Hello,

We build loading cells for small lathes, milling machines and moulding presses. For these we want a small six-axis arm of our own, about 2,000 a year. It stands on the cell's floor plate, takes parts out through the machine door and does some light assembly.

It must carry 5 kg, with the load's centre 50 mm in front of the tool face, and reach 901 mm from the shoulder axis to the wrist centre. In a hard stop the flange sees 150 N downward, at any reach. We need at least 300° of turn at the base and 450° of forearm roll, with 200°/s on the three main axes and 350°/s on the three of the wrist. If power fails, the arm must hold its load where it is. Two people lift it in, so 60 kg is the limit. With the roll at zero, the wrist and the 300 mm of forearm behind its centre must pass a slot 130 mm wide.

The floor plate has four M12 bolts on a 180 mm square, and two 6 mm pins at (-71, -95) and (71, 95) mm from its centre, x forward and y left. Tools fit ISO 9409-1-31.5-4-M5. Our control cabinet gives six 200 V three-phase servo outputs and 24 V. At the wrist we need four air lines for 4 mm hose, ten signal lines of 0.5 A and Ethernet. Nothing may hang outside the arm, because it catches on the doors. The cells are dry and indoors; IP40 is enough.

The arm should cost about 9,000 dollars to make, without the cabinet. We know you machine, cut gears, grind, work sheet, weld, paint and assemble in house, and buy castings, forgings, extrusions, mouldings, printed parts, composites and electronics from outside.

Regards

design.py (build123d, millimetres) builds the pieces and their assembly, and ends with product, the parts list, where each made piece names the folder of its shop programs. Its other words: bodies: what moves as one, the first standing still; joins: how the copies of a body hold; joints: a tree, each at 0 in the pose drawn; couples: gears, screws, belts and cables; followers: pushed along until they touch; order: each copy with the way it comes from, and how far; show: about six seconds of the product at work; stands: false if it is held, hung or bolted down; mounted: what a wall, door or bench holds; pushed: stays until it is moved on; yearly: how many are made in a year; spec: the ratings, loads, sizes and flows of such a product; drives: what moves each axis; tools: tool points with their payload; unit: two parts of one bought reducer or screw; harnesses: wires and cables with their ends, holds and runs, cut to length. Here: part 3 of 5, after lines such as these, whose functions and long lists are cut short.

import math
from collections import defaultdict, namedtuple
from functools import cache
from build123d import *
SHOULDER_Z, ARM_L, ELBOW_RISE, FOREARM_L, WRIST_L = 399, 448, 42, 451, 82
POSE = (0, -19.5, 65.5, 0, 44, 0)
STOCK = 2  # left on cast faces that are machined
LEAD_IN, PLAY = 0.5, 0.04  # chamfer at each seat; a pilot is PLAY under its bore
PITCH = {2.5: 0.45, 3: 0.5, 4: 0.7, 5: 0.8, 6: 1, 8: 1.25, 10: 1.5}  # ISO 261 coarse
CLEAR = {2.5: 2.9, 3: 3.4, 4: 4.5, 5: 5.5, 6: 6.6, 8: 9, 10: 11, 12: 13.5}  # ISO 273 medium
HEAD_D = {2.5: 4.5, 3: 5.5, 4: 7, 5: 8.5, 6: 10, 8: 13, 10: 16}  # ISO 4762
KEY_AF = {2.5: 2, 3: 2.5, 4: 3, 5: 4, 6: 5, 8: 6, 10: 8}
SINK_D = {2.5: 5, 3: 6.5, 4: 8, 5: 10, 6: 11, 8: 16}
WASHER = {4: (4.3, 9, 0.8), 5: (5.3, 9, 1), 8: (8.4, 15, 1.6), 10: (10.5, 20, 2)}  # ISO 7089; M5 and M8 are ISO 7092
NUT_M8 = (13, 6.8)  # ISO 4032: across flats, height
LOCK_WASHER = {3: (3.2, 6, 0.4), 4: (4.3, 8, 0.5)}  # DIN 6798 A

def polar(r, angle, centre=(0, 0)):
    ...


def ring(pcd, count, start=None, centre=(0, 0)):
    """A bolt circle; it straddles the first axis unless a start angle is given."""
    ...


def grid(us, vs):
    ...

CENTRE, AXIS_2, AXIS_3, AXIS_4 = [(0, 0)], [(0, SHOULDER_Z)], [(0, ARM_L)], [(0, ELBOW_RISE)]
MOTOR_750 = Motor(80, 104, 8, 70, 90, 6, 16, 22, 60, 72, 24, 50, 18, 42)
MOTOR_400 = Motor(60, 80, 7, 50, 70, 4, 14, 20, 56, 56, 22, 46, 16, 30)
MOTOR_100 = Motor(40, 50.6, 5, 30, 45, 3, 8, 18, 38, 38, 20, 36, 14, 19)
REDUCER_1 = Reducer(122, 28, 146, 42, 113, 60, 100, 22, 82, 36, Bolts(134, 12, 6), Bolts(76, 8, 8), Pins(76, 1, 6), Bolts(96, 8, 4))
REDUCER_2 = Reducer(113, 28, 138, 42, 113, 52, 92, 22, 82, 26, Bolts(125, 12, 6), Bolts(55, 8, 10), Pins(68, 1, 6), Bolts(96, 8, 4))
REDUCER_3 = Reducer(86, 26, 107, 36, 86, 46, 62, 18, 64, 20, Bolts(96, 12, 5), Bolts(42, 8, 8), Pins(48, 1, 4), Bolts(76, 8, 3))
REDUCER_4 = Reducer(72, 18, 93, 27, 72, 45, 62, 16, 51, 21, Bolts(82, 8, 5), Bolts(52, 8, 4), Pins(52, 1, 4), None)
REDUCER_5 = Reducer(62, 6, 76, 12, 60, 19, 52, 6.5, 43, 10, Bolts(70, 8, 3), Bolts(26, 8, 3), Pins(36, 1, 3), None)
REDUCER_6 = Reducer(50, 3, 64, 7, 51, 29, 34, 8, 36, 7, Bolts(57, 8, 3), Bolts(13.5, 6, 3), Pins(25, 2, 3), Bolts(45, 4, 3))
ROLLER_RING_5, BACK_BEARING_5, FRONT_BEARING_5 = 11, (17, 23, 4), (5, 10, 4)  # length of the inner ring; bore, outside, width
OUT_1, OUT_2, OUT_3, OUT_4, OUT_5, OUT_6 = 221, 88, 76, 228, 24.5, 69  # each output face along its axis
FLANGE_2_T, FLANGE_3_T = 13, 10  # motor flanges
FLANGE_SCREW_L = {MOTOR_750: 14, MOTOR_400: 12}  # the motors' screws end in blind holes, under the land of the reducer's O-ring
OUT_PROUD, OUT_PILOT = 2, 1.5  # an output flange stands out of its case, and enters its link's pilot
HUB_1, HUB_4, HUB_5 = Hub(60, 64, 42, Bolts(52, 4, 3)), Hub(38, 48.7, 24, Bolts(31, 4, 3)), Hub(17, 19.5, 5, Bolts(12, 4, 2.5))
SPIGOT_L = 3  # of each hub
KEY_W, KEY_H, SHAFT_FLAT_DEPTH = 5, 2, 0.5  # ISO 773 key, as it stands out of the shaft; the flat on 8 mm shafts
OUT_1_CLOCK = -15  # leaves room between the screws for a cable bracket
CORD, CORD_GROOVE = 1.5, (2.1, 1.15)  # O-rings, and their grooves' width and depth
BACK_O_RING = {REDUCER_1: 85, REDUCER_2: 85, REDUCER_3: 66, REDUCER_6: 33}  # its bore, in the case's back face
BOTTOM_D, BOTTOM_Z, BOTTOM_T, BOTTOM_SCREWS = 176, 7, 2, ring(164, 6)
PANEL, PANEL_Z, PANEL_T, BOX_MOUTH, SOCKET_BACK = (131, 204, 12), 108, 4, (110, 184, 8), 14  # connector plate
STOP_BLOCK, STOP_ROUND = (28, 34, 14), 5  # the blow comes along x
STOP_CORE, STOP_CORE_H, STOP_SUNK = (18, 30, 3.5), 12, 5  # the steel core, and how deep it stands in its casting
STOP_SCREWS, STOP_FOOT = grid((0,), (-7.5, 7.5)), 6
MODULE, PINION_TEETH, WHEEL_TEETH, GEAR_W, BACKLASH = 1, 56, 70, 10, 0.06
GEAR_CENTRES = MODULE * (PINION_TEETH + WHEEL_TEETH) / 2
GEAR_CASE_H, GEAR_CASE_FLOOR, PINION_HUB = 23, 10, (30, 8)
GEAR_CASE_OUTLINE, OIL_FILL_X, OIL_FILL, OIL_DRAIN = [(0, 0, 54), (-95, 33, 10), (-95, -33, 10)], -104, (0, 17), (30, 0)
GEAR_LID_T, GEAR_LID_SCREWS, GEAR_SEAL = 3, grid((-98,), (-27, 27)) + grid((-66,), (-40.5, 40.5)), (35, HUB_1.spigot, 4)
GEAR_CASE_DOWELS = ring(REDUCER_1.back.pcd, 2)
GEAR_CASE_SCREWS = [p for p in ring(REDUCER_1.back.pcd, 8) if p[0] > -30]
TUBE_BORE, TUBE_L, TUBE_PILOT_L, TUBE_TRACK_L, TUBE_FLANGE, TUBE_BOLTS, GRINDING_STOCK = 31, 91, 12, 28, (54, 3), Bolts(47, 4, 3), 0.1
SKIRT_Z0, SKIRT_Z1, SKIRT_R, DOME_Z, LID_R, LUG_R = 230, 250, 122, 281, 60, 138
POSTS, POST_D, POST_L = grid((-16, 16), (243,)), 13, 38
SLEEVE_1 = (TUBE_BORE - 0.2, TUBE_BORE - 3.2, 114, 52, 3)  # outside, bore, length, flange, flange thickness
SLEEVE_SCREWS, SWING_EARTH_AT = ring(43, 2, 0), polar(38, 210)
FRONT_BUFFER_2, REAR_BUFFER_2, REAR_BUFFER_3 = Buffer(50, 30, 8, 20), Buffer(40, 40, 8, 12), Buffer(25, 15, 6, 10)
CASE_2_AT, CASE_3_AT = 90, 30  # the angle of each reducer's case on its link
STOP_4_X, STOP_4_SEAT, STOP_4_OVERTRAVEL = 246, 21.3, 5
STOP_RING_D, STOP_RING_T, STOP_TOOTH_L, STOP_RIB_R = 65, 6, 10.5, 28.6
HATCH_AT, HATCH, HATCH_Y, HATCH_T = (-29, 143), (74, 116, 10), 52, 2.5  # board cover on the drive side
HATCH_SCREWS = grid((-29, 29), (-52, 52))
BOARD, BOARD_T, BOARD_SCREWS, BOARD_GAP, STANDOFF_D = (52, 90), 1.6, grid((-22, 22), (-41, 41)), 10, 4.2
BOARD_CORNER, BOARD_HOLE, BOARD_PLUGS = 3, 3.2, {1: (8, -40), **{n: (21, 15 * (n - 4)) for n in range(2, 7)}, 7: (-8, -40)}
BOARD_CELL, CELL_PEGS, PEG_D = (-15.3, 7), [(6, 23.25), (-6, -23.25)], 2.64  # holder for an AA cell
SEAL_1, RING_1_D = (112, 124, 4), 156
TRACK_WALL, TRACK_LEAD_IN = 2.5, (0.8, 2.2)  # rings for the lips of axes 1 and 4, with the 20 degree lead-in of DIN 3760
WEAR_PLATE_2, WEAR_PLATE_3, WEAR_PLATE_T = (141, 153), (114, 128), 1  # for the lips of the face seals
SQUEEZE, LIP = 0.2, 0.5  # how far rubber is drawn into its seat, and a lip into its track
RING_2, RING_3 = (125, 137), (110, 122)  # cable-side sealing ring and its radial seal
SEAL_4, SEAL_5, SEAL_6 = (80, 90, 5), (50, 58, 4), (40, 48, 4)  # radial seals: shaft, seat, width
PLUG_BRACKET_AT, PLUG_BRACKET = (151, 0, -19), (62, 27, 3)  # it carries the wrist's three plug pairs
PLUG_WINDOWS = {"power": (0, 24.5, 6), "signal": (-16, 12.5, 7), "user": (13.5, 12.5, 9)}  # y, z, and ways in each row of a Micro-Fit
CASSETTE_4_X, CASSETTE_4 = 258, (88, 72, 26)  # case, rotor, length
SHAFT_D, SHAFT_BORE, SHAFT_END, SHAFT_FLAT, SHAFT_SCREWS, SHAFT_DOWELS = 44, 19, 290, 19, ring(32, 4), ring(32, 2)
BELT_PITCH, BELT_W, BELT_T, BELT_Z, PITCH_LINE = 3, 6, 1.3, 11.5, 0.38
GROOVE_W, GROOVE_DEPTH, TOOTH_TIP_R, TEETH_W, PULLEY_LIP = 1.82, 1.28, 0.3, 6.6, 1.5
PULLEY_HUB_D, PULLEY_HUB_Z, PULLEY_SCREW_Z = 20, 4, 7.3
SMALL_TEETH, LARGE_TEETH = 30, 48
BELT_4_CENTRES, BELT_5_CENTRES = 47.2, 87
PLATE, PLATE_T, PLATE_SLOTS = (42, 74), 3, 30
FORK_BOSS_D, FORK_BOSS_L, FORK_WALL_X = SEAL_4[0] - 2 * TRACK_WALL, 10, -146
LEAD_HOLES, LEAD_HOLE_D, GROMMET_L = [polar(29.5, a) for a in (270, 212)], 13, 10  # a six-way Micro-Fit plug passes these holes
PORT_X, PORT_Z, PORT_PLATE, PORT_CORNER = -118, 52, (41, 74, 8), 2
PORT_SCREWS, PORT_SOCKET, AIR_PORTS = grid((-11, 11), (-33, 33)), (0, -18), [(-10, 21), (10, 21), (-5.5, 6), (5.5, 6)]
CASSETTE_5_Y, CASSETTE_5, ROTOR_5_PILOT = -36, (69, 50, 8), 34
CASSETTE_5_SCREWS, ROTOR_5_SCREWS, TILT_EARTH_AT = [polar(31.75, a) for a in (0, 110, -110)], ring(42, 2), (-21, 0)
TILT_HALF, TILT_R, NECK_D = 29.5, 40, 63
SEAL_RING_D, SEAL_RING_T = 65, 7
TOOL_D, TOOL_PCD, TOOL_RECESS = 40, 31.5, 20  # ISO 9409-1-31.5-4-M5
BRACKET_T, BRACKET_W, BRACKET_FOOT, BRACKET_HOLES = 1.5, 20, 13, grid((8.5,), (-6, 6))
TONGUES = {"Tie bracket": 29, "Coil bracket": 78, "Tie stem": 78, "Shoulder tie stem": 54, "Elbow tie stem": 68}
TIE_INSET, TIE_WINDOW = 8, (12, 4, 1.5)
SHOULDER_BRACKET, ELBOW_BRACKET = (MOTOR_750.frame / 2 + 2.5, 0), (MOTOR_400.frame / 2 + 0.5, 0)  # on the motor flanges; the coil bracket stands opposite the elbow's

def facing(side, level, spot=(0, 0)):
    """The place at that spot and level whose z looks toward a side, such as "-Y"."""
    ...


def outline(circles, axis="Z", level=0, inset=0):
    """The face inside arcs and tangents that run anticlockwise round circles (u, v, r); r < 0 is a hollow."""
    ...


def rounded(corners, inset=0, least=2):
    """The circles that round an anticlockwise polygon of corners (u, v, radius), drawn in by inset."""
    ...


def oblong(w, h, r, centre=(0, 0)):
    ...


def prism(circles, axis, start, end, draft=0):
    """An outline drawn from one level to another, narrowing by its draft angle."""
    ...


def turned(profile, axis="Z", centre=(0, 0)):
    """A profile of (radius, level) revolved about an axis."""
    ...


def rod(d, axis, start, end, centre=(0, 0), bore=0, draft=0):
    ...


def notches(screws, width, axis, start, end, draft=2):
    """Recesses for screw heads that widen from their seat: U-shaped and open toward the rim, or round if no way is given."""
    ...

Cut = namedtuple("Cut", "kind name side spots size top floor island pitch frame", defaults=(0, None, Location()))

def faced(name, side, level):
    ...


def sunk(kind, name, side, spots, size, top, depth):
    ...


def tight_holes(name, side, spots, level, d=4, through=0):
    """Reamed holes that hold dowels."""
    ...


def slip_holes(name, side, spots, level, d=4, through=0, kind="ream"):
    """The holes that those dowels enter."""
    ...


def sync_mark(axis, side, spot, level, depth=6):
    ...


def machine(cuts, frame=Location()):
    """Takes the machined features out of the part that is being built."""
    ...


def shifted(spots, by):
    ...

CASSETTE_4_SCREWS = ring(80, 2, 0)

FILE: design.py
def make_bottom_cover():
    with BuildPart() as cover:
        with BuildSketch():
            Circle(BOTTOM_D / 2)
            with Locations(BOTTOM_SCREWS):
                Circle(CLEAR[4] / 2, mode=Mode.SUBTRACT)
        extrude(amount=BOTTOM_T)
    return cover.part


BOARD_COVER_JIG = [Cut("ream", "standoffs", "+Z", BOARD_SCREWS, STANDOFF_D, HATCH_T, 0)]


def make_board_cover():
    with BuildPart() as cover:
        with BuildSketch():
            RectangleRounded(*HATCH)
            with Locations(HATCH_SCREWS):
                Circle(CLEAR[4] / 2, mode=Mode.SUBTRACT)
        extrude(amount=HATCH_T)
        machine(BOARD_COVER_JIG)
    return cover.part


def make_encoder_board():
    with BuildPart() as board:
        with BuildSketch():
            RectangleRounded(*BOARD, BOARD_CORNER)
            with Locations(BOARD_SCREWS):
                Circle(BOARD_HOLE / 2, mode=Mode.SUBTRACT)
            with Locations(shifted(CELL_PEGS, BOARD_CELL)):
                Circle(PEG_D / 2, mode=Mode.SUBTRACT)
        extrude(amount=BOARD_T)
    return board.part


MOTOR_PLATE_JIG = [Cut("tap", "motor screws", "+Z", ring(MOTOR_100.pcd, 4), 3, PLATE_T, -1)]


@cache
def make_motor_plate():
    """Its slots let the motor slide to tension the belt."""
    with BuildPart() as plate:
        with BuildSketch():
            RectangleRounded(*PLATE, 9)
            Circle(MOTOR_100.pilot / 2 + 0.15, mode=Mode.SUBTRACT)
            with GridLocations(0, 2 * PLATE_SLOTS, 1, 2):
                SlotCenterToCenter(4, CLEAR[4], mode=Mode.SUBTRACT)
        extrude(amount=PLATE_T)
        machine(MOTOR_PLATE_JIG)
    return plate.part


def bent_strip(tongue):
    with BuildPart() as strip:
        with BuildSketch(Plane.XZ) as section:
            Polygon((0, 0), (BRACKET_FOOT, 0), (BRACKET_FOOT, BRACKET_T), (BRACKET_T, BRACKET_T), (BRACKET_T, tongue), (0, tongue), align=None)
            fillet(section.vertices().sort_by_distance((0, 0, 0))[0], 2 * BRACKET_T)
            fillet(section.vertices().sort_by_distance((BRACKET_T, BRACKET_T, 0))[0], BRACKET_T)
        extrude(amount=BRACKET_W / 2, both=True)
        machine([Cut("drill", "screws", "+Z", BRACKET_HOLES, CLEAR[3], BRACKET_T, 0)])
    return strip.part

def tie_bracket(tongue):
    """The harness runs across the tongue, tied through the window."""
    with BuildPart() as bracket:
        add(bent_strip(tongue))
        with BuildSketch(Plane.YZ):
            with Locations((0, tongue - TIE_INSET)):
                RectangleRounded(*TIE_WINDOW)
        extrude(amount=BRACKET_T, mode=Mode.SUBTRACT)
    return bracket.part


def tie_stem(tongue):
    """The harness runs along the tongue, tied round the notches."""
    with BuildPart() as bracket:
        add(bent_strip(tongue))
        with BuildSketch(Plane.YZ):
            with Locations(grid((-BRACKET_W / 2, BRACKET_W / 2), (tongue - TIE_INSET,))):
                RectangleRounded(*TIE_WINDOW)
        extrude(amount=BRACKET_T, mode=Mode.SUBTRACT)
    return bracket.part


def make_tie_bracket():
    return tie_bracket(TONGUES["Tie bracket"])


def make_coil_bracket():
    return tie_bracket(TONGUES["Coil bracket"])


def make_tie_stem():
    return tie_stem(TONGUES["Tie stem"])


def make_shoulder_tie_stem():
    return tie_stem(TONGUES["Shoulder tie stem"])


def make_elbow_tie_stem():
    return tie_stem(TONGUES["Elbow tie stem"])


def make_plug_bracket():
    """The panel-mount halves of the wrist's plug pairs snap into its windows."""
    with BuildPart() as bracket:
        add(bent_strip(TONGUES["Tie bracket"]))
        with BuildSketch(Plane.YZ):
            with Locations((0, PLUG_BRACKET[1] / 2 + 5.5)):
                RectangleRounded(*PLUG_BRACKET)
        extrude(amount=BRACKET_T)
        with BuildSketch(Plane.YZ):
            for y, z, ways in PLUG_WINDOWS.values():
                with Locations((y, z)):
                    RectangleRounded(3 * ways + 1.6, 7.6, 0.8)  # Micro-Fit 3.0
        extrude(amount=BRACKET_T, mode=Mode.SUBTRACT)
    return bracket.part


# ---------------------------------------------------------------- drive parts
# A turned piece is its outside and its inside, each as (radius, z) from the lower end up.
def from_bar(outside, inside):
    return turned(outside + inside[::-1])


def edge(r, z0, z1, chamfer):
    """A straight stretch with both ends broken; the chamfer is negative on an outside."""
    return [(r + chamfer, z0), (r, z0 + abs(chamfer)), (r, z1 - abs(chamfer)), (r + chamfer, z1)]


MOTOR_1_SCREWS = ring(MOTOR_750.pcd, 4, centre=(-GEAR_CENTRES, 0))


@cache
def gear_case_casting():
    """Two bosses narrow the bath between the gears, so that all the motor's screw holes are blind."""
    top, motor = GEAR_CASE_H + STOCK, (-GEAR_CENTRES, 0)
    with BuildPart() as bath:
        add(prism([(0, 0, 39), (*motor, 36.5)], "Z", top + 1, GEAR_CASE_FLOOR, 3))
        add(notches([(x, y, math.copysign(90, y)) for x, y in MOTOR_1_SCREWS if x > motor[0]], 12, "Z", top + 2, GEAR_CASE_FLOOR - 1, 3), mode=Mode.SUBTRACT)
    with BuildPart() as casting:
        add(prism(GEAR_CASE_OUTLINE, "Z", -STOCK, top, 2))
        add(bath.part, mode=Mode.SUBTRACT)
        add(rod(MOTOR_750.pilot - 3, "Z", GEAR_CASE_FLOOR + 1, -STOCK - 1, motor, draft=3), mode=Mode.SUBTRACT)
        add(rod(GEAR_SEAL[0] + 4, "Z", GEAR_CASE_FLOOR + 1, -STOCK - 1, draft=3), mode=Mode.SUBTRACT)
    return casting.part


GEAR_CASE_CUTS = [
    faced("top", "+Z", GEAR_CASE_H),
    Cut("drill", "case screws", "+Z", GEAR_CASE_SCREWS, CLEAR[4], GEAR_CASE_H, -0.5),
    tight_holes("dowels", "+Z", GEAR_CASE_DOWELS, GEAR_CASE_H),
    Cut("tap", "lid screws", "+Z", GEAR_LID_SCREWS, 3, GEAR_CASE_H, GEAR_CASE_H - 6),
    faced("motor face", "-Z", 0),
    Cut("fit", "seal seat", "-Z", CENTRE, GEAR_SEAL[1], 0, GEAR_SEAL[2]),
    Cut("seat", "O-ring groove", "-Z", [(-GEAR_CENTRES, 0)], MOTOR_750.pilot + 2 * CORD_GROOVE[0], 0, CORD_GROOVE[1]),
    Cut("fit", "motor pilot", "-Z", [(-GEAR_CENTRES, 0)], MOTOR_750.pilot, CORD_GROOVE[1], GEAR_CASE_FLOOR + 1),
    Cut("tap", "motor screws", "-Z", MOTOR_1_SCREWS, 6, 0, 13.5),
    Cut("tap", "drain plug", "-Z", [OIL_DRAIN], 6, 0, GEAR_CASE_FLOOR + 2),
    Cut("sink", "filler plug seat", "-X", [OIL_FILL], 10.5, OIL_FILL_X - 1, OIL_FILL_X),
    sunk("tap", "filler and level plug", "-X", [OIL_FILL], 6, OIL_FILL_X, 7),
]


def make_gear_case():
    with BuildPart() as case:
        add(gear_case_casting())
        machine(GEAR_CASE_CUTS)
    return case.part


def make_gear_lid():
    """It covers the whole case, on flange sealant; the reducer's O-ring seals round the one opening, by which the wheel comes in."""
    with BuildPart() as lid:
        with BuildSketch():
            add(outline(GEAR_CASE_OUTLINE))
            Circle(MODULE * (WHEEL_TEETH / 2 + 1) + 1, mode=Mode.SUBTRACT)
            with Locations(GEAR_CASE_SCREWS + GEAR_CASE_DOWELS):
                Circle(CLEAR[4] / 2, mode=Mode.SUBTRACT)
            with Locations(GEAR_LID_SCREWS):
                Circle(CLEAR[3] / 2, mode=Mode.SUBTRACT)
        extrude(amount=GEAR_LID_T)
    return lid.part


def involute_face(teeth):
    """A 20 degree spur gear with a tooth on +x."""
    pitch, pressure = MODULE * teeth / 2, math.radians(20)
    involute = lambda angle: math.tan(angle) - angle
    half = lambda r: math.degrees((math.pi * MODULE / 2 - BACKLASH) / (2 * pitch) + involute(pressure) - involute(math.acos(pitch * math.cos(pressure) / r)))
    radii, edges = (pitch - 1.25 * MODULE, pitch, pitch + MODULE), []
    for k in range(teeth):
        rise, fall = ([polar(r, 360 * k / teeth + way * half(r)) for r in radii] for way in (-1, 1))
        edges += [Edge.make_three_point_arc(*rise), Edge.make_line(rise[2], fall[2]), Edge.make_three_point_arc(*fall[::-1]),
                  Edge.make_line(fall[0], polar(radii[0], 360 * (k + 1) / teeth - half(radii[0])))]
    return Face(Wire(edges))


PINION = ([(PINION_HUB[0] / 2 - 0.5, -PINION_HUB[1]), (PINION_HUB[0] / 2, 0.5 - PINION_HUB[1]), (PINION_HUB[0] / 2, 0), (PINION_TEETH / 2 * MODULE + MODULE, 0), (PINION_TEETH / 2 * MODULE + MODULE, GEAR_W)],
          edge(MOTOR_750.shaft / 2, -PINION_HUB[1], GEAR_W, LEAD_IN))
KEYWAY_TOP = MOTOR_750.shaft / 2 + KEY_H + 0.3
PINION_JIG = [Cut("tap", "set screw", "+Y", [(0, -PINION_HUB[1] / 2)], 4, PINION_HUB[0] / 2, 6)]


def make_pinion():
    with BuildPart() as pinion:
        extrude(Pos(0, 0, -PINION_HUB[1]) * involute_face(PINION_TEETH), PINION_HUB[1] + GEAR_W)
        add(from_bar(*PINION), mode=Mode.INTERSECT)
        Box(KEYWAY_TOP, KEY_W, 40, align=(Align.MIN, Align.CENTER, Align.CENTER), mode=Mode.SUBTRACT)
        machine(PINION_JIG)
    return pinion.part


WHEEL = ([(WHEEL_TEETH / 2 * MODULE + MODULE, z) for z in (0, GEAR_W)], edge(HUB_1.spigot / 2, 0, GEAR_W, LEAD_IN))
WHEEL_CUTS = [Cut("sink", "screw heads", "-Z", ring(*HUB_1.bolts[:2]), 6, 0, 3.5), Cut("drill", "screws", "-Z", ring(*HUB_1.bolts[:2]), CLEAR[3], 0, GEAR_W + 0.5)]


def make_gear_wheel():
    with BuildPart() as wheel:
        extrude(involute_face(WHEEL_TEETH), GEAR_W)
        add(turned([(0, 0), *WHEEL[1], (0, GEAR_W)]), mode=Mode.SUBTRACT)
        machine(WHEEL_CUTS)
    return wheel.part


def motor_flange_profile(reducer, motor, thickness):
    """The motor's face is z = 0, with an O-ring round its pilot; the spigot enters the reducer's case."""
    spigot, groove = (cup_room(reducer) - PLAY) / 2, motor.pilot / 2 + CORD_GROOVE[0]
    return (edge(reducer.tail_d / 2 - 0.25, 0, thickness, -0.5) + [(spigot, thickness), (spigot, thickness + 1), (spigot - LEAD_IN, thickness + 1.5)],
            [(groove, 0), (groove, CORD_GROOVE[1]), *edge(motor.pilot / 2, CORD_GROOVE[1], thickness + 1.5, 0.3)])


def motor_flange_cuts(reducer, motor, thickness):
    screws, size = ring(*reducer.back[:2]), reducer.back.screw
    stem = shifted(BRACKET_HOLES, ELBOW_BRACKET if motor is MOTOR_400 else SHOULDER_BRACKET)
    coil = [(-u, v) for u, v in stem] if motor is MOTOR_400 else []
    return [Cut("sink", "gearbox screw heads", "-Z", screws, SINK_D[size], 0, size + 0.5), Cut("drill", "gearbox screws", "-Z", screws, CLEAR[size], 0, thickness + 0.5),
            sunk("tap", "motor screws", "-Z", ring(motor.pcd, 4), motor.screw, 0, FLANGE_SCREW_L[motor] - motor.flange + 1.5 * PITCH[motor.screw]),
            Cut("tap", "bracket screws", "-Z", stem + coil, 3, 0, 6)]


def cup_room(reducer):
    return reducer.cup_d + 0.2


def motor_flange(*sizes):
    with BuildPart() as flange:
        add(from_bar(*motor_flange_profile(*sizes)))
        machine(motor_flange_cuts(*sizes))
    return flange.part


def make_axis_2_motor_flange():
    return motor_flange(REDUCER_2, MOTOR_750, FLANGE_2_T)


def make_axis_3_motor_flange():
    return motor_flange(REDUCER_3, MOTOR_400, FLANGE_3_T)


def pulley_r(teeth):
    return round(teeth * BELT_PITCH / math.tau - PITCH_LINE, 2)


def pulley(profile, teeth, cuts):
    """The lip lies under z = 0, the teeth stand on it."""
    with BuildPart() as part:
        add(from_bar(*profile))
        with BuildSketch(mode=Mode.PRIVATE) as toothed:
            Circle(pulley_r(teeth))
            with PolarLocations(pulley_r(teeth) - GROOVE_DEPTH + GROOVE_W / 2 + 1, teeth):
                SlotCenterToCenter(2, GROOVE_W, mode=Mode.SUBTRACT)
            fillet([v for v in toothed.vertices() if math.hypot(v.X, v.Y) > pulley_r(teeth) - 0.01], TOOTH_TIP_R)
        with BuildSketch():
            Circle(pulley_r(teeth) + 1)
            add(toothed.sketch, mode=Mode.SUBTRACT)
        extrude(amount=TEETH_W, mode=Mode.SUBTRACT)
        machine(cuts)
    return part.part


def pulley_rim(teeth):
    r = pulley_r(teeth)
    return [(round(r + 2), -PULLEY_LIP), (round(r + 2), 0), (r, 0), (r, TEETH_W)]


PULLEY_Z = BELT_Z - 0.2  # where a motor pulley's teeth begin on the shaft
MOTOR_PULLEY = ([(PULLEY_HUB_D / 2, PULLEY_HUB_Z - PULLEY_Z), (PULLEY_HUB_D / 2, -PULLEY_LIP), *pulley_rim(SMALL_TEETH)], edge(MOTOR_100.shaft / 2, PULLEY_HUB_Z - PULLEY_Z, TEETH_W, 0.3))
MOTOR_PULLEY_JIG = [Cut("tap", "set screw", "+X", [(0, PULLEY_SCREW_Z - PULLEY_Z)], 3, PULLEY_HUB_D / 2, 2.5)]
AXIS_4_PULLEY = (pulley_rim(LARGE_TEETH), edge(HUB_4.spigot / 2, -PULLEY_LIP, TEETH_W, 0.3))
AXIS_4_PULLEY_CUTS = [Cut("drill", "screws", "+Z", ring(*HUB_4.bolts[:2]), CLEAR[3], TEETH_W, -PULLEY_LIP - 0.5)]
AXIS_5_PULLEY = (pulley_rim(SMALL_TEETH), edge(HUB_5.spigot / 2, -PULLEY_LIP, TEETH_W, 0.3))
AXIS_5_PULLEY_CUTS = [Cut("sink", "screw heads", "-Z", ring(*HUB_5.bolts[:2]), SINK_D[2.5], -PULLEY_LIP, 3 - PULLEY_LIP),
                      Cut("drill", "screws", "+Z", ring(*HUB_5.bolts[:2]), CLEAR[2.5], TEETH_W, 0)]


@cache
def make_motor_pulley():
    return pulley(MOTOR_PULLEY, SMALL_TEETH, MOTOR_PULLEY_JIG)


def make_axis_4_pulley():
    return pulley(AXIS_4_PULLEY, LARGE_TEETH, AXIS_4_PULLEY_CUTS)


def make_axis_5_pulley():
    return pulley(AXIS_5_PULLEY, SMALL_TEETH, AXIS_5_PULLEY_CUTS)


COLLAR = (25, 2)  # of the hose sleeve, shut in between the shaft and the reducer
SHAFT_L, SHAFT_FLANGE_T, FLAT_START = SHAFT_END - OUT_4, 8, CASSETTE_4_X - OUT_4
SHAFT = (edge(REDUCER_4.out_d / 2 + 2, -OUT_PILOT, SHAFT_FLANGE_T, -0.5) + [((SHAFT_D - PLAY) / 2, SHAFT_FLANGE_T), ((SHAFT_D - PLAY) / 2, SHAFT_L - LEAD_IN), ((SHAFT_D - PLAY) / 2 - LEAD_IN, SHAFT_L)],
         [(REDUCER_4.out_d / 2 + 0.3, -OUT_PILOT), (REDUCER_4.out_d / 2, 0.3 - OUT_PILOT), (REDUCER_4.out_d / 2, 0), (COLLAR[0] / 2 + 0.2, 0),
          (COLLAR[0] / 2 + 0.2, COLLAR[1] + 0.1), *edge(SHAFT_BORE / 2, COLLAR[1] + 0.1, SHAFT_L, LEAD_IN)])
SHAFT_CUTS = [
    Cut("pocket", "flat for the cassette", "+Z", [(0, SHAFT_FLAT + 10)], (40, 20, 6.5), SHAFT_L, FLAT_START),
    Cut("tap", "fork screws", "+Z", SHAFT_SCREWS, 5, SHAFT_L, SHAFT_L - 10),
    tight_holes("fork dowels", "+Z", SHAFT_DOWELS, SHAFT_L),
    Cut("drill", "reducer screws", "-Z", ring(*REDUCER_4.output[:2]), CLEAR[4], 0, SHAFT_FLANGE_T + 0.5),
    tight_holes("reducer dowel", "-Z", ring(*REDUCER_4.pins[:2]), 0, through=2),
    Cut("sink", "stop screw seat", "+Y", [(0, STOP_4_X - OUT_4)], SINK_D[6], SHAFT_D / 2, STOP_4_SEAT),
    sunk("tap", "stop screw", "+Y", [(0, STOP_4_X - OUT_4)], 6, STOP_4_SEAT, 14.5),
]


def make_axis_4_shaft():
    with BuildPart() as shaft:
        add(from_bar(*SHAFT))
        machine(SHAFT_CUTS)
    return shaft.part


STOP_RING_L = STOP_RING_T + STOP_TOOTH_L
STOP_RING = (edge(STOP_RING_D / 2, 0, STOP_RING_L, -0.3), edge(SHAFT_D / 2 + 0.03, 0, STOP_RING_L, LEAD_IN))
STOP_RING_CUTS = [Cut("sweep", "way of the screw head and the rib", "+Z", CENTRE, HEAD_D[6], STOP_RING_L, STOP_RING_T)]


def make_axis_4_stop_ring():
    with BuildPart() as stop:
        add(from_bar(*STOP_RING))
        machine(STOP_RING_CUTS)
    return stop.part


def centre_tube_profile(stock=0):
    """The flange lies on z = 0, on an O-ring; the pilot under it centres the tube in the reducer's bore. stock: left on the track for grinding."""
    track, body, pilot = GEAR_SEAL[0] / 2 + stock, GEAR_SEAL[0] / 2 + GRINDING_STOCK, (REDUCER_1.bore - PLAY) / 2
    lead_in = [(GEAR_SEAL[0] / 2 - TRACK_LEAD_IN[0], -TUBE_L), (track, TRACK_LEAD_IN[1] * (1 + stock / TRACK_LEAD_IN[0]) - TUBE_L)]
    run_out = [] if stock else [(track, TUBE_TRACK_L - TUBE_L), (body, TUBE_TRACK_L - TUBE_L)]
    return (lead_in + run_out + [(body, -TUBE_PILOT_L - 1), (pilot, -TUBE_PILOT_L), (pilot, 0), *edge(TUBE_FLANGE[0] / 2, 0, TUBE_FLANGE[1], -0.3)],
            edge(TUBE_BORE / 2, -TUBE_L, TUBE_FLANGE[1], LEAD_IN))


CENTRE_TUBE_JIG = [Cut("drill", "screws", "+Z", ring(*TUBE_BOLTS[:2]), CLEAR[TUBE_BOLTS.screw], TUBE_FLANGE[1], 0)]


def make_centre_tube():
    with BuildPart() as tube:
        add(from_bar(*centre_tube_profile()))
        machine(CENTRE_TUBE_JIG)
    return tube.part


CABLE_SLEEVE = ([(SLEEVE_1[0] / 2 - 1, -SLEEVE_1[2]), (SLEEVE_1[0] / 2, -SLEEVE_1[4]), (SLEEVE_1[3] / 2, -SLEEVE_1[4]), (SLEEVE_1[3] / 2, 0)],
                [(SLEEVE_1[1] / 2 - 0.5, -SLEEVE_1[2]), (SLEEVE_1[1] / 2 - 1.1, 2 - SLEEVE_1[2]), (SLEEVE_1[1] / 2, -2.5), (SLEEVE_1[1] / 2 + 2, 0)])
CABLE_SLEEVE_JIG = [Cut("drill", "screws", "+Z", SLEEVE_SCREWS, CLEAR[3], 0, -SLEEVE_1[4])]


def make_cable_sleeve():
    """It lines the centre tube for the harness, and stays dry."""
    with BuildPart() as sleeve:
        add(from_bar(*CABLE_SLEEVE))
        machine(CABLE_SLEEVE_JIG)
    return sleeve.part


HOSE_SLEEVE = ([(9, -62), (10.2, 0), (COLLAR[0] / 2, 0), (COLLAR[0] / 2, COLLAR[1])], [(7.8, -62), (7.3, -61), (8.5, COLLAR[1])])


def make_hose_sleeve():
    with BuildPart() as sleeve:
        add(from_bar(*HOSE_SLEEVE))
    return sleeve.part


PRESS = 0.1  # the sealing rings are this much over their seats, and grow with heat as the castings do
RING_1 = (edge((RING_1_D + PRESS) / 2, -2, SEAL_1[2], -LEAD_IN),
          [(SEAL_1[0] / 2 + 1, -2), (SEAL_1[0] / 2 + 1, 0), (SEAL_1[1] / 2, 0), (SEAL_1[1] / 2, SEAL_1[2] - LEAD_IN), (SEAL_1[1] / 2 + LEAD_IN, SEAL_1[2])])


def make_axis_1_sealing_ring():
    with BuildPart() as sealing:
        add(from_bar(*RING_1))
    return sealing.part


def sealing_ring_profile(d):
    return edge((d + PRESS) / 2, 0, 14, -LEAD_IN), edge(d / 2 - 3, 0, 14, 1)


def make_axis_2_sealing_ring():
    with BuildPart() as sealing:
        add(from_bar(*sealing_ring_profile(RING_2[0])))
    return sealing.part


def make_axis_3_sealing_ring():
    with BuildPart() as sealing:
        add(from_bar(*sealing_ring_profile(RING_3[0])))
    return sealing.part


def seal_track_profile(d, length):
    """It is pressed onto a casting's hub; the lip comes on over its lower end."""
    return [(d / 2 - TRACK_LEAD_IN[0], 0), (d / 2, TRACK_LEAD_IN[1]), (d / 2, length)], edge((d - PRESS) / 2 - TRACK_WALL, 0, length, LEAD_IN)


TRACK_1_L, TRACK_4_L = SKIRT_Z0 - OUT_1 + 1, FORK_BOSS_L - 0.5
TRACK_1, TRACK_4 = seal_track_profile(SEAL_1[0], TRACK_1_L), seal_track_profile(SEAL_4[0], TRACK_4_L)


def make_axis_1_seal_track():
    with BuildPart() as track:
        add(from_bar(*TRACK_1))
    return track.part


def make_axis_4_seal_track():
    with BuildPart() as track:
        add(from_bar(*TRACK_4))
    return track.part


def wear_plate(bore, outside):
    with BuildPart() as plate:
        with BuildSketch():
            Circle(outside / 2)
            Circle(bore / 2, mode=Mode.SUBTRACT)
        extrude(amount=WEAR_PLATE_T)
    return plate.part


def make_axis_2_wear_plate():
    return wear_plate(*WEAR_PLATE_2)


def make_axis_3_wear_plate():
    return wear_plate(*WEAR_PLATE_3)


STOP_CORE_CUTS = [Cut("sink", "screw heads", "+Z", STOP_SCREWS, SINK_D[6], STOP_CORE_H, STOP_FOOT), Cut("drill", "screws", "+Z", STOP_SCREWS, CLEAR[6], STOP_CORE_H, -STOP_SUNK - 0.5)]


@cache
def make_stop_core():
    """It takes the blow once the rubber has given, and passes it to the wall of its seat."""
    with BuildPart() as core:
        with BuildSketch(Plane.XY.offset(-STOP_SUNK)):
            RectangleRounded(*STOP_CORE)
        extrude(amount=STOP_SUNK + STOP_CORE_H)
        machine(STOP_CORE_CUTS)
    return core.part


@cache
def make_stop_block():
    with BuildPart() as block:
        with BuildSketch():
            RectangleRounded(*STOP_BLOCK[:2], 2)
        extrude(amount=STOP_BLOCK[2], taper=2)
        with BuildSketch(Plane.XZ):
            RectangleRounded(STOP_BLOCK[0], 2 * STOP_BLOCK[2], STOP_ROUND)
        extrude(amount=STOP_BLOCK[1], both=True, mode=Mode.INTERSECT)
        with BuildSketch():
            RectangleRounded(*STOP_CORE)
        extrude(amount=STOP_CORE_H, mode=Mode.SUBTRACT)
        add(notches(STOP_SCREWS, SINK_D[6] + 1, "Z", STOP_CORE_H - 1, STOP_BLOCK[2]), mode=Mode.SUBTRACT)
    return block.part


# ---------------------------------------------------------------- fittings that show
POST_STUD, POST_RELIEF = 10, (4.6, 2)
POST = ([(2.3, -POST_STUD), (3, 0.7 - POST_STUD), (3, -POST_RELIEF[1]), (POST_RELIEF[0] / 2, -POST_RELIEF[1]), (POST_RELIEF[0] / 2, 0), *edge(POST_D / 2, 0, POST_L, -0.5)], [(0, -POST_STUD), (0, POST_L)])
POST_THREAD = Cut("tap", "transport bracket", "+Z", CENTRE, 8, POST_L, POST_L - 12)
POST_JIG = [Cut("drill", "tommy bar", "+X", [(0, 10)], 4, POST_D / 2, -POST_D / 2)]


@cache
def make_transport_post():
    with BuildPart() as post:
        add(from_bar(*POST))
        machine([POST_THREAD, *POST_JIG])
    return post.part


SEAL_RING = (edge(SEAL_RING_D / 2, 0, SEAL_RING_T, -0.5),
             [(REDUCER_6.nose_d / 2 + 0.3, 0), (REDUCER_6.nose_d / 2, 0.3), (REDUCER_6.nose_d / 2, 1.2), (SEAL_6[0] / 2 + 1, 1.2), (SEAL_6[0] / 2 + 1, SEAL_RING_T - SEAL_6[2]),
              (SEAL_6[1] / 2, SEAL_RING_T - SEAL_6[2]), (SEAL_6[1] / 2, SEAL_RING_T - LEAD_IN), (SEAL_6[1] / 2 + LEAD_IN, SEAL_RING_T)])
SEAL_RING_CUTS = [Cut("drill", "screws", "+Z", ring(*REDUCER_6.mount[:2]), CLEAR[3], SEAL_RING_T, -0.5),
                  sync_mark(6, "+Z", (0, SEAL_6[1] / 2 + 3), SEAL_RING_T, 1)]


def make_seal_ring():
    with BuildPart() as seal_ring:
        add(from_bar(*SEAL_RING))
        machine(SEAL_RING_CUTS)
    return seal_ring.part


TOOL_T, TOOL_FLOOR = WRIST_L - OUT_6, 3.5
TOOL_PIN = polar(TOOL_PCD / 2, 180)
TOOL_FLANGE = (edge(TOOL_D / 2 - 0.01, -OUT_PILOT, TOOL_T, -LEAD_IN),
               [(REDUCER_6.out_d / 2 + 0.3, -OUT_PILOT), (REDUCER_6.out_d / 2, 0.3 - OUT_PILOT), (REDUCER_6.out_d / 2, 0), (4, 0), (4, TOOL_FLOOR),
                (TOOL_RECESS / 2, TOOL_FLOOR), (TOOL_RECESS / 2, TOOL_T - LEAD_IN), (TOOL_RECESS / 2 + LEAD_IN, TOOL_T)])
TOOL_FLANGE_CUTS = [  # ISO 9409-1-31.5-4-M5
    Cut("tap", "tool screws", "+Z", ring(TOOL_PCD, 4), 5, TOOL_T, TOOL_T - 8),
    Cut("ream", "tool pin", "+Z", [TOOL_PIN], 5, TOOL_T, TOOL_T - 7),
    Cut("drill", "reducer screws", "+Z", ring(*REDUCER_6.output[:2]), CLEAR[3], TOOL_FLOOR, -0.5),
    sync_mark(6, "+Z", polar(TOOL_D / 2 + 0.8, 180), TOOL_T, 2),
    tight_holes("reducer dowels", "-Z", ring(*REDUCER_6.pins[:2]), 0, REDUCER_6.pins.d),
]


def make_tool_flange():
    with BuildPart() as flange:
        add(from_bar(*TOOL_FLANGE))
        machine(TOOL_FLANGE_CUTS)
    return flange.part


PORT_PLATE_CUTS = [
    Cut("tap", "user socket", "+Z", [PORT_SOCKET], 16, PORT_PLATE[2], -2, pitch=1),
    Cut("tap", "air ports", "+Z", AIR_PORTS, 5, PORT_PLATE[2], -1.6),
    Cut("drill", "screws", "+Z", PORT_SCREWS, CLEAR[3], PORT_PLATE[2], -0.5),
]


def make_port_plate():
    with BuildPart() as plate:
        with BuildSketch():
            RectangleRounded(*PORT_PLATE[:2], PORT_CORNER)
        extrude(amount=PORT_PLATE[2])
        machine(PORT_PLATE_CUTS)
    return plate.part


# ---------------------------------------------------------------- bought units
def motor_bearing_zones(m):
    width = m.shaft / 2 + 1
    return (-1 - width, -1), (1 - m.body_l, 1 + width - m.body_l)


MINI_FIT_MOUTH, MICRO_FIT_MOUTH, GH_MOUTH = (14.2, 10, 0.3), (10.3, 7.3, 0.3), (9.2, 4.6, 0.3)  # for plugs of six ways
POWER_MOUTH = {MOTOR_750: MINI_FIT_MOUTH, MOTOR_400: MICRO_FIT_MOUTH}


def motor_sockets(m):
    """The mouths of the power socket and the encoder socket; both look toward -z."""
    if m is MOTOR_100:
        return [(0, y, -m.body_l - m.brake_l - m.encoder_l) for y in (6, -5)]
    return [(x, -m.frame / 2 - POWER_MOUTH[m][1] / 2 - 1.15, -m.body_l + 18) for x in (-7, 7)]


def motor_stator(m):
    """Frame, end shields and winding."""
    (front0, front1), (back0, back1) = motor_bearing_zones(m)
    bore, seat, gap = m.shaft / 2 + 0.5, m.shaft, m.rotor_d / 2 + 0.4
    with BuildPart() as stator:
        with BuildSketch():
            Rectangle(m.frame, m.frame)
            Circle(m.corner / 2, mode=Mode.INTERSECT)
        extrude(amount=-m.body_l)
        add(rod(m.pilot - PLAY, "Z", 0, 2.5 if m is MOTOR_100 else 3))
        add(notches([(*polar(m.pcd / 2, a), a) for a in (45, 135, 225, 315)], HEAD_D[m.screw] + 1, "Z", -m.flange, -m.body_l, 0), mode=Mode.SUBTRACT)
        add(turned([(0, 3), (bore, 3), (bore, front1), (seat, front1), (seat, front0), (gap, front0), (gap, back1), (seat, back1), (seat, back0), (bore, back0), (bore, -m.body_l), (0, -m.body_l)]), mode=Mode.SUBTRACT)
        machine([Cut("sink", "screws", "+Z", ring(m.pcd, 4), CLEAR[m.screw], 0, -m.flange)])
        if m is not MOTOR_100:
            power, signal = motor_sockets(m)
            add(prism(oblong(POWER_MOUTH[m][0] + 16.7, POWER_MOUTH[m][1] + 2.7, 1, (0, power[1] + 0.1)), "Z", power[2], power[2] + 14))
            machine([Cut("pocket", "socket", "-Z", [at[:2]], size, at[2], at[2] + 9.5) for at, size in ((power, POWER_MOUTH[m]), (signal, GH_MOUTH))])
    return stator.part


def motor_rotor(m):
    (front0, _), (_, back1) = motor_bearing_zones(m)
    r, drum, end, disc = m.shaft / 2 - 0.01, m.rotor_d / 2, 8 - m.body_l - m.brake_l - m.encoder_l, -m.body_l - m.brake_l + 4
    with BuildPart() as rotor:
        add(turned([(0, m.shaft_l), (r - 0.4, m.shaft_l), (r, m.shaft_l - 0.4), (r, front0), (r + 1, front0), (r + 1, front0 - 3), (drum, front0 - 3), (drum, back1 + 3), (r + 1, back1 + 3),
                    (r + 1, back1), (r, back1), (r, disc + 3), (m.brake_d / 2 - 6, disc + 3), (m.brake_d / 2 - 6, disc), (r, disc), (r, end + 1), (m.encoder_d / 2 - 6, end + 1), (m.encoder_d / 2 - 6, end), (0, end)]))
        with Locations((m.shaft / 2, 0, m.shaft_l - 7)):
            if m is MOTOR_100:
                Box(2 * SHAFT_FLAT_DEPTH, m.shaft, 14, mode=Mode.SUBTRACT)
            else:
                Box(2 * KEY_H, KEY_W - 0.02, 12)
        machine([end_thread(m)])
    return rotor.part


def end_thread(m):
    return Cut("tap", "shaft end", "+Z", CENTRE, {16: 5, 14: 4, 8: 3}[m.shaft], m.shaft_l, m.shaft_l - 0.5 * m.shaft - 4)


def ball_bearing(bore, outside, width):
    r0, r1 = bore / 2 + 0.02, outside / 2
    a, b = r0 + 0.3 * (r1 - r0), r0 + 0.7 * (r1 - r0)
    with BuildPart() as bearing:
        add(turned([(r0, 0), (a, 0), (a, 0.5), (b, 0.5), (b, 0), (r1, 0), (r1, width), (b, width), (b, width - 0.5), (a, width - 0.5), (a, width), (r0, width)]))
    return bearing.part


def motor_bearing(m):
    return ball_bearing(m.shaft, 2 * m.shaft, m.shaft / 2 + 1)


def motor_brake(m):
    """Coil body, armature and end plate round the rotor's friction disc."""
    top, end, r, bore = -m.body_l, -m.body_l - m.brake_l, m.brake_d / 2, m.shaft / 2 + 1
    with BuildPart() as brake:
        add(turned([(bore, top), (r, top), (r, end + 1), (r - 1, end), (bore, end), (bore, end + 3.85), (r - 4, end + 3.85), (r - 4, end + 7.15), (bore, end + 7.15)]))
    return brake.part


def motor_encoder(m):
    top, r = -m.body_l - m.brake_l, m.encoder_d / 2
    end = top - m.encoder_l
    with BuildPart() as encoder:
        add(turned([(r - 2, top), (r, top), (r, end + 3), (r - 3, end), (0, end), (0, end + 7), (r - 2, end + 7)]))
        if m is MOTOR_100:
            machine([Cut("pocket", "socket", "-Z", [at[:2]], size, end, end + 6.3) for at, size in zip(motor_sockets(m), (MICRO_FIT_MOUTH, GH_MOUTH))])
    return encoder.part


def case_holes(g):
    cuts = [Cut("tap" if g is REDUCER_5 else "sink", "mounting", "-Z", ring(*g.mount[:2]), g.mount.screw if g is REDUCER_5 else CLEAR[g.mount.screw], -g.seat, -g.nose)]
    if g.back:
        cuts.append(sunk("tap", "motor side", "-Z", ring(*g.back[:2]), g.back.screw, -g.length, 11))
        cuts.append(Cut("seat", "O-ring", "-Z", CENTRE, BACK_O_RING[g] + CORD + CORD_GROOVE[0], -g.length, CORD_GROOVE[1] - g.length, BACK_O_RING[g] + CORD - CORD_GROOVE[0]))
    if g is REDUCER_1:
        cuts += [slip_holes("gear case dowel", "-Z", [spot], -g.length, through=1, kind=kind) for spot, kind in zip(GEAR_CASE_DOWELS, ("ream", "slot"))]
    if g is REDUCER_2:
        cuts.append(Cut("tap", "jacking", "+Z", ring(g.mount.pcd, 2, 0), 4, -g.nose, -g.seat))
    return cuts


def output_holes(g):
    tube = [sunk("tap", "centre tube", "+Z", ring(*TUBE_BOLTS[:2]), TUBE_BOLTS.screw, 0, 6), sunk("seat", "O-ring", "+Z", CENTRE, g.bore + 2 * CORD_GROOVE[0], 0, CORD_GROOVE[1])]
    return [sunk("tap", "output", "+Z", ring(*g.output[:2]), g.output.screw, 0, max(g.out_t - round(3.5 * PITCH[g.output.screw]) - 0.5, 4.6)),
            slip_holes("dowels", "+Z", ring(*g.pins[:2]), 0, g.pins.d, kind="sink"), *(tube if g is REDUCER_1 else [])]


def roller_ring(g):
    """The length of the output bearing's inner ring, and the radius inside which it has no room for rollers."""
    return (ROLLER_RING_5, g.cup_d / 2 + 1) if g is REDUCER_5 else (g.out_t, (g.output.pcd + g.output.screw) / 2)


def roller_track(g, grow=0):
    """The ring of crossed rollers between case and output flange."""
    length, inside = roller_ring(g)
    r, z = g.out_d / 2, -(OUT_PROUD + length - 1.5) / 2
    half = min(r - inside - 1, (length - 4.5) / 2, max(5, 0.12 * r)) + grow
    return turned([(r - half, z), (r, z - half), (r + half, z), (r, z + half)])


def reducer_rollers(g):
    with BuildPart() as rollers:
        add(roller_track(g))
    return rollers.part


def back_wall(g):
    return {REDUCER_1: (6, HUB_1.d), REDUCER_4: (5, HUB_4.d), REDUCER_5: (1.5, BACK_BEARING_5[1] - 0.06), REDUCER_6: (4, MOTOR_100.pilot - 0.06)}.get(g, (1.5, cup_room(g) - 0.06))


def reducer_case(g):
    """Circular spline, with the output bearing's outer ring and the mounting flange."""
    (wall, mouth), room, way = back_wall(g), cup_room(g) / 2, g.out_d / 2 + 0.05
    step = -roller_ring(g)[0] - 0.1 if way > room else 1.5 - g.out_t
    nose, flange, tail = ((d - PLAY) / 2 for d in (g.nose_d, g.flange_d, g.tail_d))
    with BuildPart() as case:
        add(turned([(way, -OUT_PROUD), (nose, -OUT_PROUD), (nose, -g.nose), (flange, -g.nose), (flange, -g.seat), (tail, -g.seat), (tail, LEAD_IN - g.length), (tail - LEAD_IN, -g.length),
                    (round(mouth / 2 + 0.03, 3), -g.length), (round(mouth / 2 + 0.03, 3), wall - g.length), (round(room, 3), wall - g.length), (room, step), (way, step)]))
        if g is REDUCER_5:
            add(rod(BACK_BEARING_5[1] + 3, "Z", -g.length, BACK_BEARING_5[2] - g.length, bore=BACK_BEARING_5[1]))
        add(roller_track(g), mode=Mode.SUBTRACT)
        machine(case_holes(g))
    return case.part


def cam_zone(g):
    low = back_wall(g)[0] + 0.5 - g.length
    return low, min(low + g.cup_d / 5, -roller_ring(g)[0] - 1)


def reducer_flexspline(g):
    """The thin cup with its tooth band, on the output flange."""
    (low, high), r, out = cam_zone(g), g.cup_d / 2, (g.out_d - PLAY) / 2
    with BuildPart() as cup:
        add(turned([(g.bore / 2, 0), (out - 0.3, 0), (out, -0.3), (out, -g.out_t), (g.bore / 2, -g.out_t)]))
        add(turned([(r - 0.6, 1 - g.out_t), (r - 0.6, high), (r, high), (r, low), (r - 1.2, low), (r - 1.2, -g.out_t), (r - 8, -g.out_t), (r - 8, 1 - g.out_t)]))
        if g is REDUCER_5:
            add(rod(2 * out, "Z", -g.out_t, -ROLLER_RING_5, bore=2 * roller_ring(g)[1]))
            add(rod(g.bore + 4, "Z", -g.out_t, -g.out_t - FRONT_BEARING_5[2], bore=g.bore))
        add(roller_track(g, 0.04), mode=Mode.SUBTRACT)
        machine(output_holes(g))
    return cup.part

def cam(g):
    """The wave generator's cam in its thin ball bearing."""
    (low, high), r = cam_zone(g), g.cup_d / 2 - 1.24
    a, b = r - g.cup_d / 11, r - g.cup_d / 40
    return turned([(0, low), (a, low), (a, low + 1), (b, low + 1), (b, low), (r, low), (r, high), (b, high), (b, high - 1), (a, high - 1), (a, high), (0, high)])


def shaft_end(g, m, flange):
    return m.shaft_l - g.length - flange


END_WALL = {16: 6, 14: 5, 8: 1.5}


def wave_on_shaft(g, m, flange):
    """Keyed to the motor's shaft, and drawn onto its end by a screw."""
    end = shaft_end(g, m, flange)
    with BuildPart() as wave:
        add([cam(g), rod(2 * m.shaft, "Z", end - 13.5, end + END_WALL[m.shaft])])
        with BuildSketch(Plane.XY.offset(end)):
            Circle(m.shaft / 2)
            with Locations((m.shaft / 2, 0)):
                if m is MOTOR_100:
                    Rectangle(2 * SHAFT_FLAT_DEPTH - 0.02, m.shaft, mode=Mode.SUBTRACT)
                else:
                    Rectangle(2 * KEY_H + 0.6, KEY_W)
        extrude(amount=-20, mode=Mode.SUBTRACT)
        add(rod(CLEAR[end_thread(m).size], "Z", end, 0), mode=Mode.SUBTRACT)
        add(rod(m.shaft, "Z", end + END_WALL[m.shaft], 0), mode=Mode.SUBTRACT)
    return wave.part


def hub_holes(hub):
    return [Cut("tap", "hub", "-Z", ring(*hub.bolts[:2]), hub.bolts.screw, -hub.depth, 6.5 - hub.depth)]


def wave_with_hub(g, hub):
    with BuildPart() as wave:
        add([cam(g), rod(hub.d, "Z", -hub.depth, -g.out_t - 0.1), rod(hub.spigot - PLAY, "Z", -hub.depth - SPIGOT_L, -hub.depth)])
        if hub.spigot > g.bore:
            add(rod(g.bore, "Z", -hub.depth - SPIGOT_L, 0), mode=Mode.SUBTRACT)
        machine(hub_holes(hub))
    return wave.part


def make_reducer_5_wave_generator():
    """The cam is dished round the back bearing, and a journal runs in the output flange."""
    g, shoulder = REDUCER_5, -REDUCER_5.out_t - FRONT_BEARING_5[2] - 0.5
    with BuildPart() as wave:
        add(wave_with_hub(g, HUB_5))
        add(rod(BACK_BEARING_5[1] + 4, "Z", -g.length, BACK_BEARING_5[2] + 0.4 - g.length, bore=HUB_5.d), mode=Mode.SUBTRACT)
        add(rod(HUB_5.d + 1, "Z", shoulder, 0, bore=FRONT_BEARING_5[0]), mode=Mode.SUBTRACT)
    return wave.part


def belt(teeth, centres):
    """From the motor's pulley to one of so many teeth along +x."""
    wheels = [(0, 0, pulley_r(SMALL_TEETH)), (centres, 0, pulley_r(teeth))]
    with BuildPart() as band:
        extrude(outline(wheels, inset=-BELT_T) - outline(wheels), BELT_W, (0, 0, 1))
    return band.part


def make_axis_4_belt():
    return belt(LARGE_TEETH, BELT_4_CENTRES)


def make_axis_5_belt():
    return belt(SMALL_TEETH, BELT_5_CENTRES)


def make_axis_4_cassette():
    case, rotor, length = CASSETTE_4[0] / 2, CASSETTE_4[1] / 2 + 0.2, CASSETTE_4[2] - 0.5
    with BuildPart() as cassette:
        add(turned([(rotor, 0), (case, 0), (case, length), (rotor, length), (rotor, 3.2), (rotor + 1.2, 3.2), (rotor + 1.2, 1.3), (rotor, 1.3)]))
        machine([Cut("sink", "heads", "+Z", CASSETTE_4_SCREWS, 6.2, length, 4), Cut("sink", "screws", "+Z", CASSETTE_4_SCREWS, CLEAR[3], 4, 0)])
    return cassette.part


def make_axis_4_cassette_rotor():
    r, length = CASSETTE_4[1] / 2, CASSETTE_4[2]
    with BuildPart() as rotor:
        add(turned([(0, 0), (25, 0), (25, 1), (r, 1), (r, 1.5), (r + 1.2, 1.5), (r + 1.2, 3), (r, 3), (r, length), (0, length)]))
        with BuildSketch():
            Circle(SHAFT_D / 2 + 0.03)
            split(bisect_by=Plane.XZ.offset(-SHAFT_FLAT - 0.03))
        extrude(amount=length, mode=Mode.SUBTRACT)
    return rotor.part


CASSETTE_5_SOCKETS = [(-43, -6, 9), (-43, 10, 9)]


def make_axis_5_cassette():
    case, rotor, length = (CASSETTE_5[0] - 0.2) / 2, CASSETTE_5[1] / 2 + 0.2, CASSETTE_5[2]
    with BuildPart() as cassette:
        add(turned([(rotor, 0), (case, 0), (case, length), (rotor, length), (rotor, 6.2), (rotor + 3, 6.2), (rotor + 3, 1.8), (rotor, 1.8)]))
        add(prism(oblong(13, 34, 1, (-36.5, 0)), "Z", 4.5, 13.5))
        machine([Cut("sink", "screws", "+Z", CASSETTE_5_SCREWS, CLEAR[2.5], length, 0)]
                + [Cut("pocket", "socket", "-X", [at[1:]], size, at[0], at[0] + 6.3) for at, size in zip(CASSETTE_5_SOCKETS, (MICRO_FIT_MOUTH, GH_MOUTH))])
    return cassette.part


def make_axis_5_cassette_rotor():
    r, length, face = CASSETTE_5[1] / 2, CASSETTE_5[2], CASSETTE_5_Y + TILT_HALF
    with BuildPart() as rotor:
        add(turned([(0, face - 3), (ROTOR_5_PILOT / 2 - 0.1, face - 3), (ROTOR_5_PILOT / 2 - 0.1, face), (r - TRACK_LEAD_IN[0], face), (r, face + TRACK_LEAD_IN[1]),
                    (r, 2), (r + 3, 2), (r + 3, 6), (r, 6), (r, length), (0, length)]))
        screws = [*ROTOR_5_SCREWS, TILT_EARTH_AT]
        machine([Cut("sink", "heads", "+Z", screws, SINK_D[3], length, length - 3), Cut("sink", "screws", "+Z", screws, CLEAR[3], length, face)])
    return rotor.part


def radial_seal(shaft, seat, width=4):
    a, b = shaft / 2, seat / 2 + SQUEEZE
    with BuildPart() as seal:
        add(turned([(a + 0.8, 0), (b, 0), (b, width), (b - 1.2, width), (b - 1.2, 1.2), (a + 1.8, 1.2), (a + 0.8, width), (a - LIP, width), (a - LIP, width - 0.6)]))
    return seal.part


def face_seal(bore, outside, width):
    a, b = bore / 2, outside / 2 + SQUEEZE
    with BuildPart() as seal:
        add(turned([(a, 0), (b, 0), (b, width - 3), (b - 2, width - 2.5), (b, width - 0.5), (b, width), (b - 1.5, width), (a, width - 3)]))
    return seal.part


def flanged_socket(socket):
    """The flange lies on z = 0; the body passes back through the plate."""
    r = socket.barrel / 2
    with BuildPart() as body:
        with BuildSketch():
            RectangleRounded(socket.flange, socket.flange, 3)
            with GridLocations(socket.pitch, socket.pitch, 2, 2):
                Circle(CLEAR[3] / 2, mode=Mode.SUBTRACT)
        extrude(amount=2.5)
        add(turned([(0, -SOCKET_BACK), (r, -SOCKET_BACK), (r, 16), (r - 1.5, 16), (r - 1.5, 6), (0, 6)]))
        with BuildSketch(Plane.XY.offset(6)):
            for k in range(1, round(r / 5)):
                with PolarLocations(5.2 * k, 7 * k):
                    Circle(0.7)
        extrude(amount=7)
    return body.part


def hexagon(af, z0, z1):
    return prism(rounded([(*polar(af / math.sqrt(3), 60 * k), 0.5) for k in range(6)], least=0.5), "Z", z0, z1)


def make_ethernet_socket():
    with BuildPart() as socket:
        add([hexagon(15, 0, 4), rod(12, "Z", -SOCKET_BACK, 14)])
        add(rod(9, "Z", 6, 14), mode=Mode.SUBTRACT)
    return socket.part


@cache
def make_air_union():
    with BuildPart() as union:
        add([hexagon(12, 0, 5), rod(10, "Z", -SOCKET_BACK, 14)])
        add(rod(2.5, "Z", -SOCKET_BACK, 14), mode=Mode.SUBTRACT)
    return union.part


FITTING_L = 12


@cache
def make_air_fitting():
    with BuildPart() as fitting:
        add(turned([(1.25, -3.5), (2.5, -3.5), (2.5, 0), (4, 0), (4, FITTING_L - 2), (3.3, FITTING_L - 2), (3.3, FITTING_L), (1.25, FITTING_L)]))
    return fitting.part


@cache
def blanking_plug(d):
    r = d / 2
    with BuildPart() as plug:
        add(turned([(0, 1.5 - d), (r, 1.5 - d), (r, 0), (r + 1.5, 0), (r + 1.5, 2.5), (r + 1, 3), (0, 3)]))
        add(hexagon(r, 1, 3), mode=Mode.SUBTRACT)
    return plug.part


@cache
def end_cap(bore):
    r = bore / 2 + SQUEEZE
    with BuildPart() as cap:
        add(turned([(0, 0), (r, 0), (r, -3.5), (r - 0.5, -4), (r - 1.5, -4), (r - 1.5, -1.2), (0, -1.2)]))
    return cap.part


@cache
def stop_buffer(b):
    """A cylinder of polyurethane, bonded to a steel disc with a stud."""
    with BuildPart() as buffer:
        add(turned([*shank(b.stud, b.stud_l), (b.d / 2, 0), (b.d / 2, b.h), (0, b.h)]))
        fillet(buffer.edges().sort_by(Axis.Z)[-1], 0.5)
    return buffer.part


def make_hose_grommet():
    with BuildPart() as grommet:
        add(from_bar(edge(SHAFT_BORE / 2 + SQUEEZE, 0, GROMMET_L, -1), edge(4.7, 0, GROMMET_L, 1.5)))
    return grommet.part


@cache
def lock_washer(d):
    bore, outside, thickness = LOCK_WASHER[d]
    with BuildPart() as disc:
        with BuildSketch():
            Circle(outside / 2)
            Circle(bore / 2, mode=Mode.SUBTRACT)
            with PolarLocations(outside / 2, 10):
                Rectangle(0.45 * d, 0.7, mode=Mode.SUBTRACT)
        extrude(amount=thickness)
    return disc.part


def make_user_socket():
    """With its screw cap on."""
    with BuildPart() as socket:
        add(turned([(0, -PORT_PLATE[2] - 2), (7, -PORT_PLATE[2] - 2), (7, -7), (8, -7), (8, 0), (11, 0), (11, 3), (9, 3), (9, 7), (11.5, 7), (11.5, 16), (10.5, 17), (4, 17), (4, 18), (1.5, 18), (1.5, 16), (0, 16)]))
        with BuildSketch(Plane.XY.offset(8)):
            with PolarLocations(11.8, 24):
                Circle(0.8)
        extrude(amount=9, mode=Mode.SUBTRACT)
    return socket.part


def make_tie_saddle():
    with BuildPart() as saddle:
        with BuildSketch():
            RectangleRounded(17, 19, 2)
        extrude(amount=5, taper=5)
        machine([Cut("sink", "head", "+Z", CENTRE, 8.2, 5, 2), Cut("sink", "screw", "+Z", CENTRE, CLEAR[4], 2, 0)])
    return saddle.part


# ---------------------------------------------------------------- standard parts
def shank(d, length):
    return [(0, -length), (0.38 * d, -length), (d / 2, 0.12 * d - length), (d / 2, 0)]


@cache
def cap_screw(d, length):
    r = HEAD_D[d] / 2
    with BuildPart() as screw:
        add(turned([*shank(d, length), (r, 0), (r, 0.9 * d), (r - 0.08 * d, d), (0, d)]))
        with BuildSketch(Plane.XY.offset(d)):
            RegularPolygon(KEY_AF[d] / 2, 6, major_radius=False)
        extrude(amount=-0.55 * d, mode=Mode.SUBTRACT)
    return screw.part


@cache
def button_screw(d, length):
    with BuildPart() as screw:
        add(turned([*shank(d, length), (0.95 * d, 0), (0.95 * d, 0.08 * d), (0.86 * d, 0.22 * d), (0.39 * d, 0.55 * d), (0, 0.55 * d)]))
        with BuildSketch(Plane.XY.offset(0.55 * d)):
            RegularPolygon((KEY_AF[d] - 0.5) / 2, 6, major_radius=False)
        extrude(amount=-d / 3, mode=Mode.SUBTRACT)
    return screw.part


@cache
def set_screw(d):
    with BuildPart() as screw:
        add(turned([*shank(d, 6), (0, 0)]))
        with BuildSketch():
            RegularPolygon(d / 4, 6, major_radius=False)
        extrude(amount=-2.3, mode=Mode.SUBTRACT)
    return screw.part


def make_buffer_nut():
    with BuildPart() as nut:
        with BuildSketch():
            RegularPolygon(NUT_M8[0] / 2, 6, major_radius=False)
            Circle(FRONT_BUFFER_2.stud / 2, mode=Mode.SUBTRACT)
        extrude(amount=NUT_M8[1])
    return nut.part


@cache
def washer(d):
    with BuildPart() as disc:
        add(rod(WASHER[d][1], "Z", 0, WASHER[d][2], bore=WASHER[d][0]))
    return disc.part


@cache
def dowel(d, length):
    with BuildPart() as pin:
        add(turned([(0, 0), *edge(d / 2, 0, length, -d / 10), (0, length)]))
    return pin.part


@cache
def o_ring(bore):
    with BuildPart() as seal:
        Torus((bore + CORD) / 2, CORD / 2)
    return seal.part


@cache
def make_standoff():
    with BuildPart() as standoff:
        add(rod(STANDOFF_D, "Z", 0, BOARD_GAP, bore=3))
    return standoff.part


# ---------------------------------------------------------------- where everything stands
BASE = Location()
SWING = Rot(0, 0, POSE[0])
ARM = SWING * Pos(0, 0, SHOULDER_Z) * Rot(0, POSE[1], 0)
HOUSING = ARM * Pos(0, 0, ARM_L) * Rot(0, POSE[2], 0)
FORK = HOUSING * Pos(FOREARM_L, 0, ELBOW_RISE) * Rot(POSE[3], 0, 0)
TILT = FORK * Rot(0, POSE[4], 0)
FLANGE = TILT * Rot(POSE[5], 0, 0)

# Each reducer's case and output flange, and each motor
CASE = {1: Pos(0, 0, OUT_1), 2: ARM * Rot(0, -CASE_2_AT, 0) * facing("+Y", OUT_2), 3: HOUSING * Rot(0, -CASE_3_AT, 0) * facing("+Y", OUT_3),
        4: HOUSING * Pos(OUT_4, 0, ELBOW_RISE) * Rot(0, 90, 0), 5: FORK * facing("-Y", OUT_5), 6: TILT * facing("+X", OUT_6)}
OUTPUT = {1: SWING * Pos(0, 0, OUT_1) * Rot(0, 0, OUT_1_CLOCK), 2: SWING * facing("+Y", OUT_2, AXIS_2[0]), 3: ARM * facing("+Y", OUT_3, AXIS_3[0]),
          4: FORK * Pos(OUT_4 - FOREARM_L, 0, 0) * Rot(0, 90, 0), 5: TILT * facing("-Y", OUT_5), 6: FLANGE * Pos(OUT_6, 0, 0) * Rot(0, 90, 0)}
GEAR_CASE = CASE[1] * Pos(0, 0, -REDUCER_1.length - GEAR_LID_T - GEAR_CASE_H)
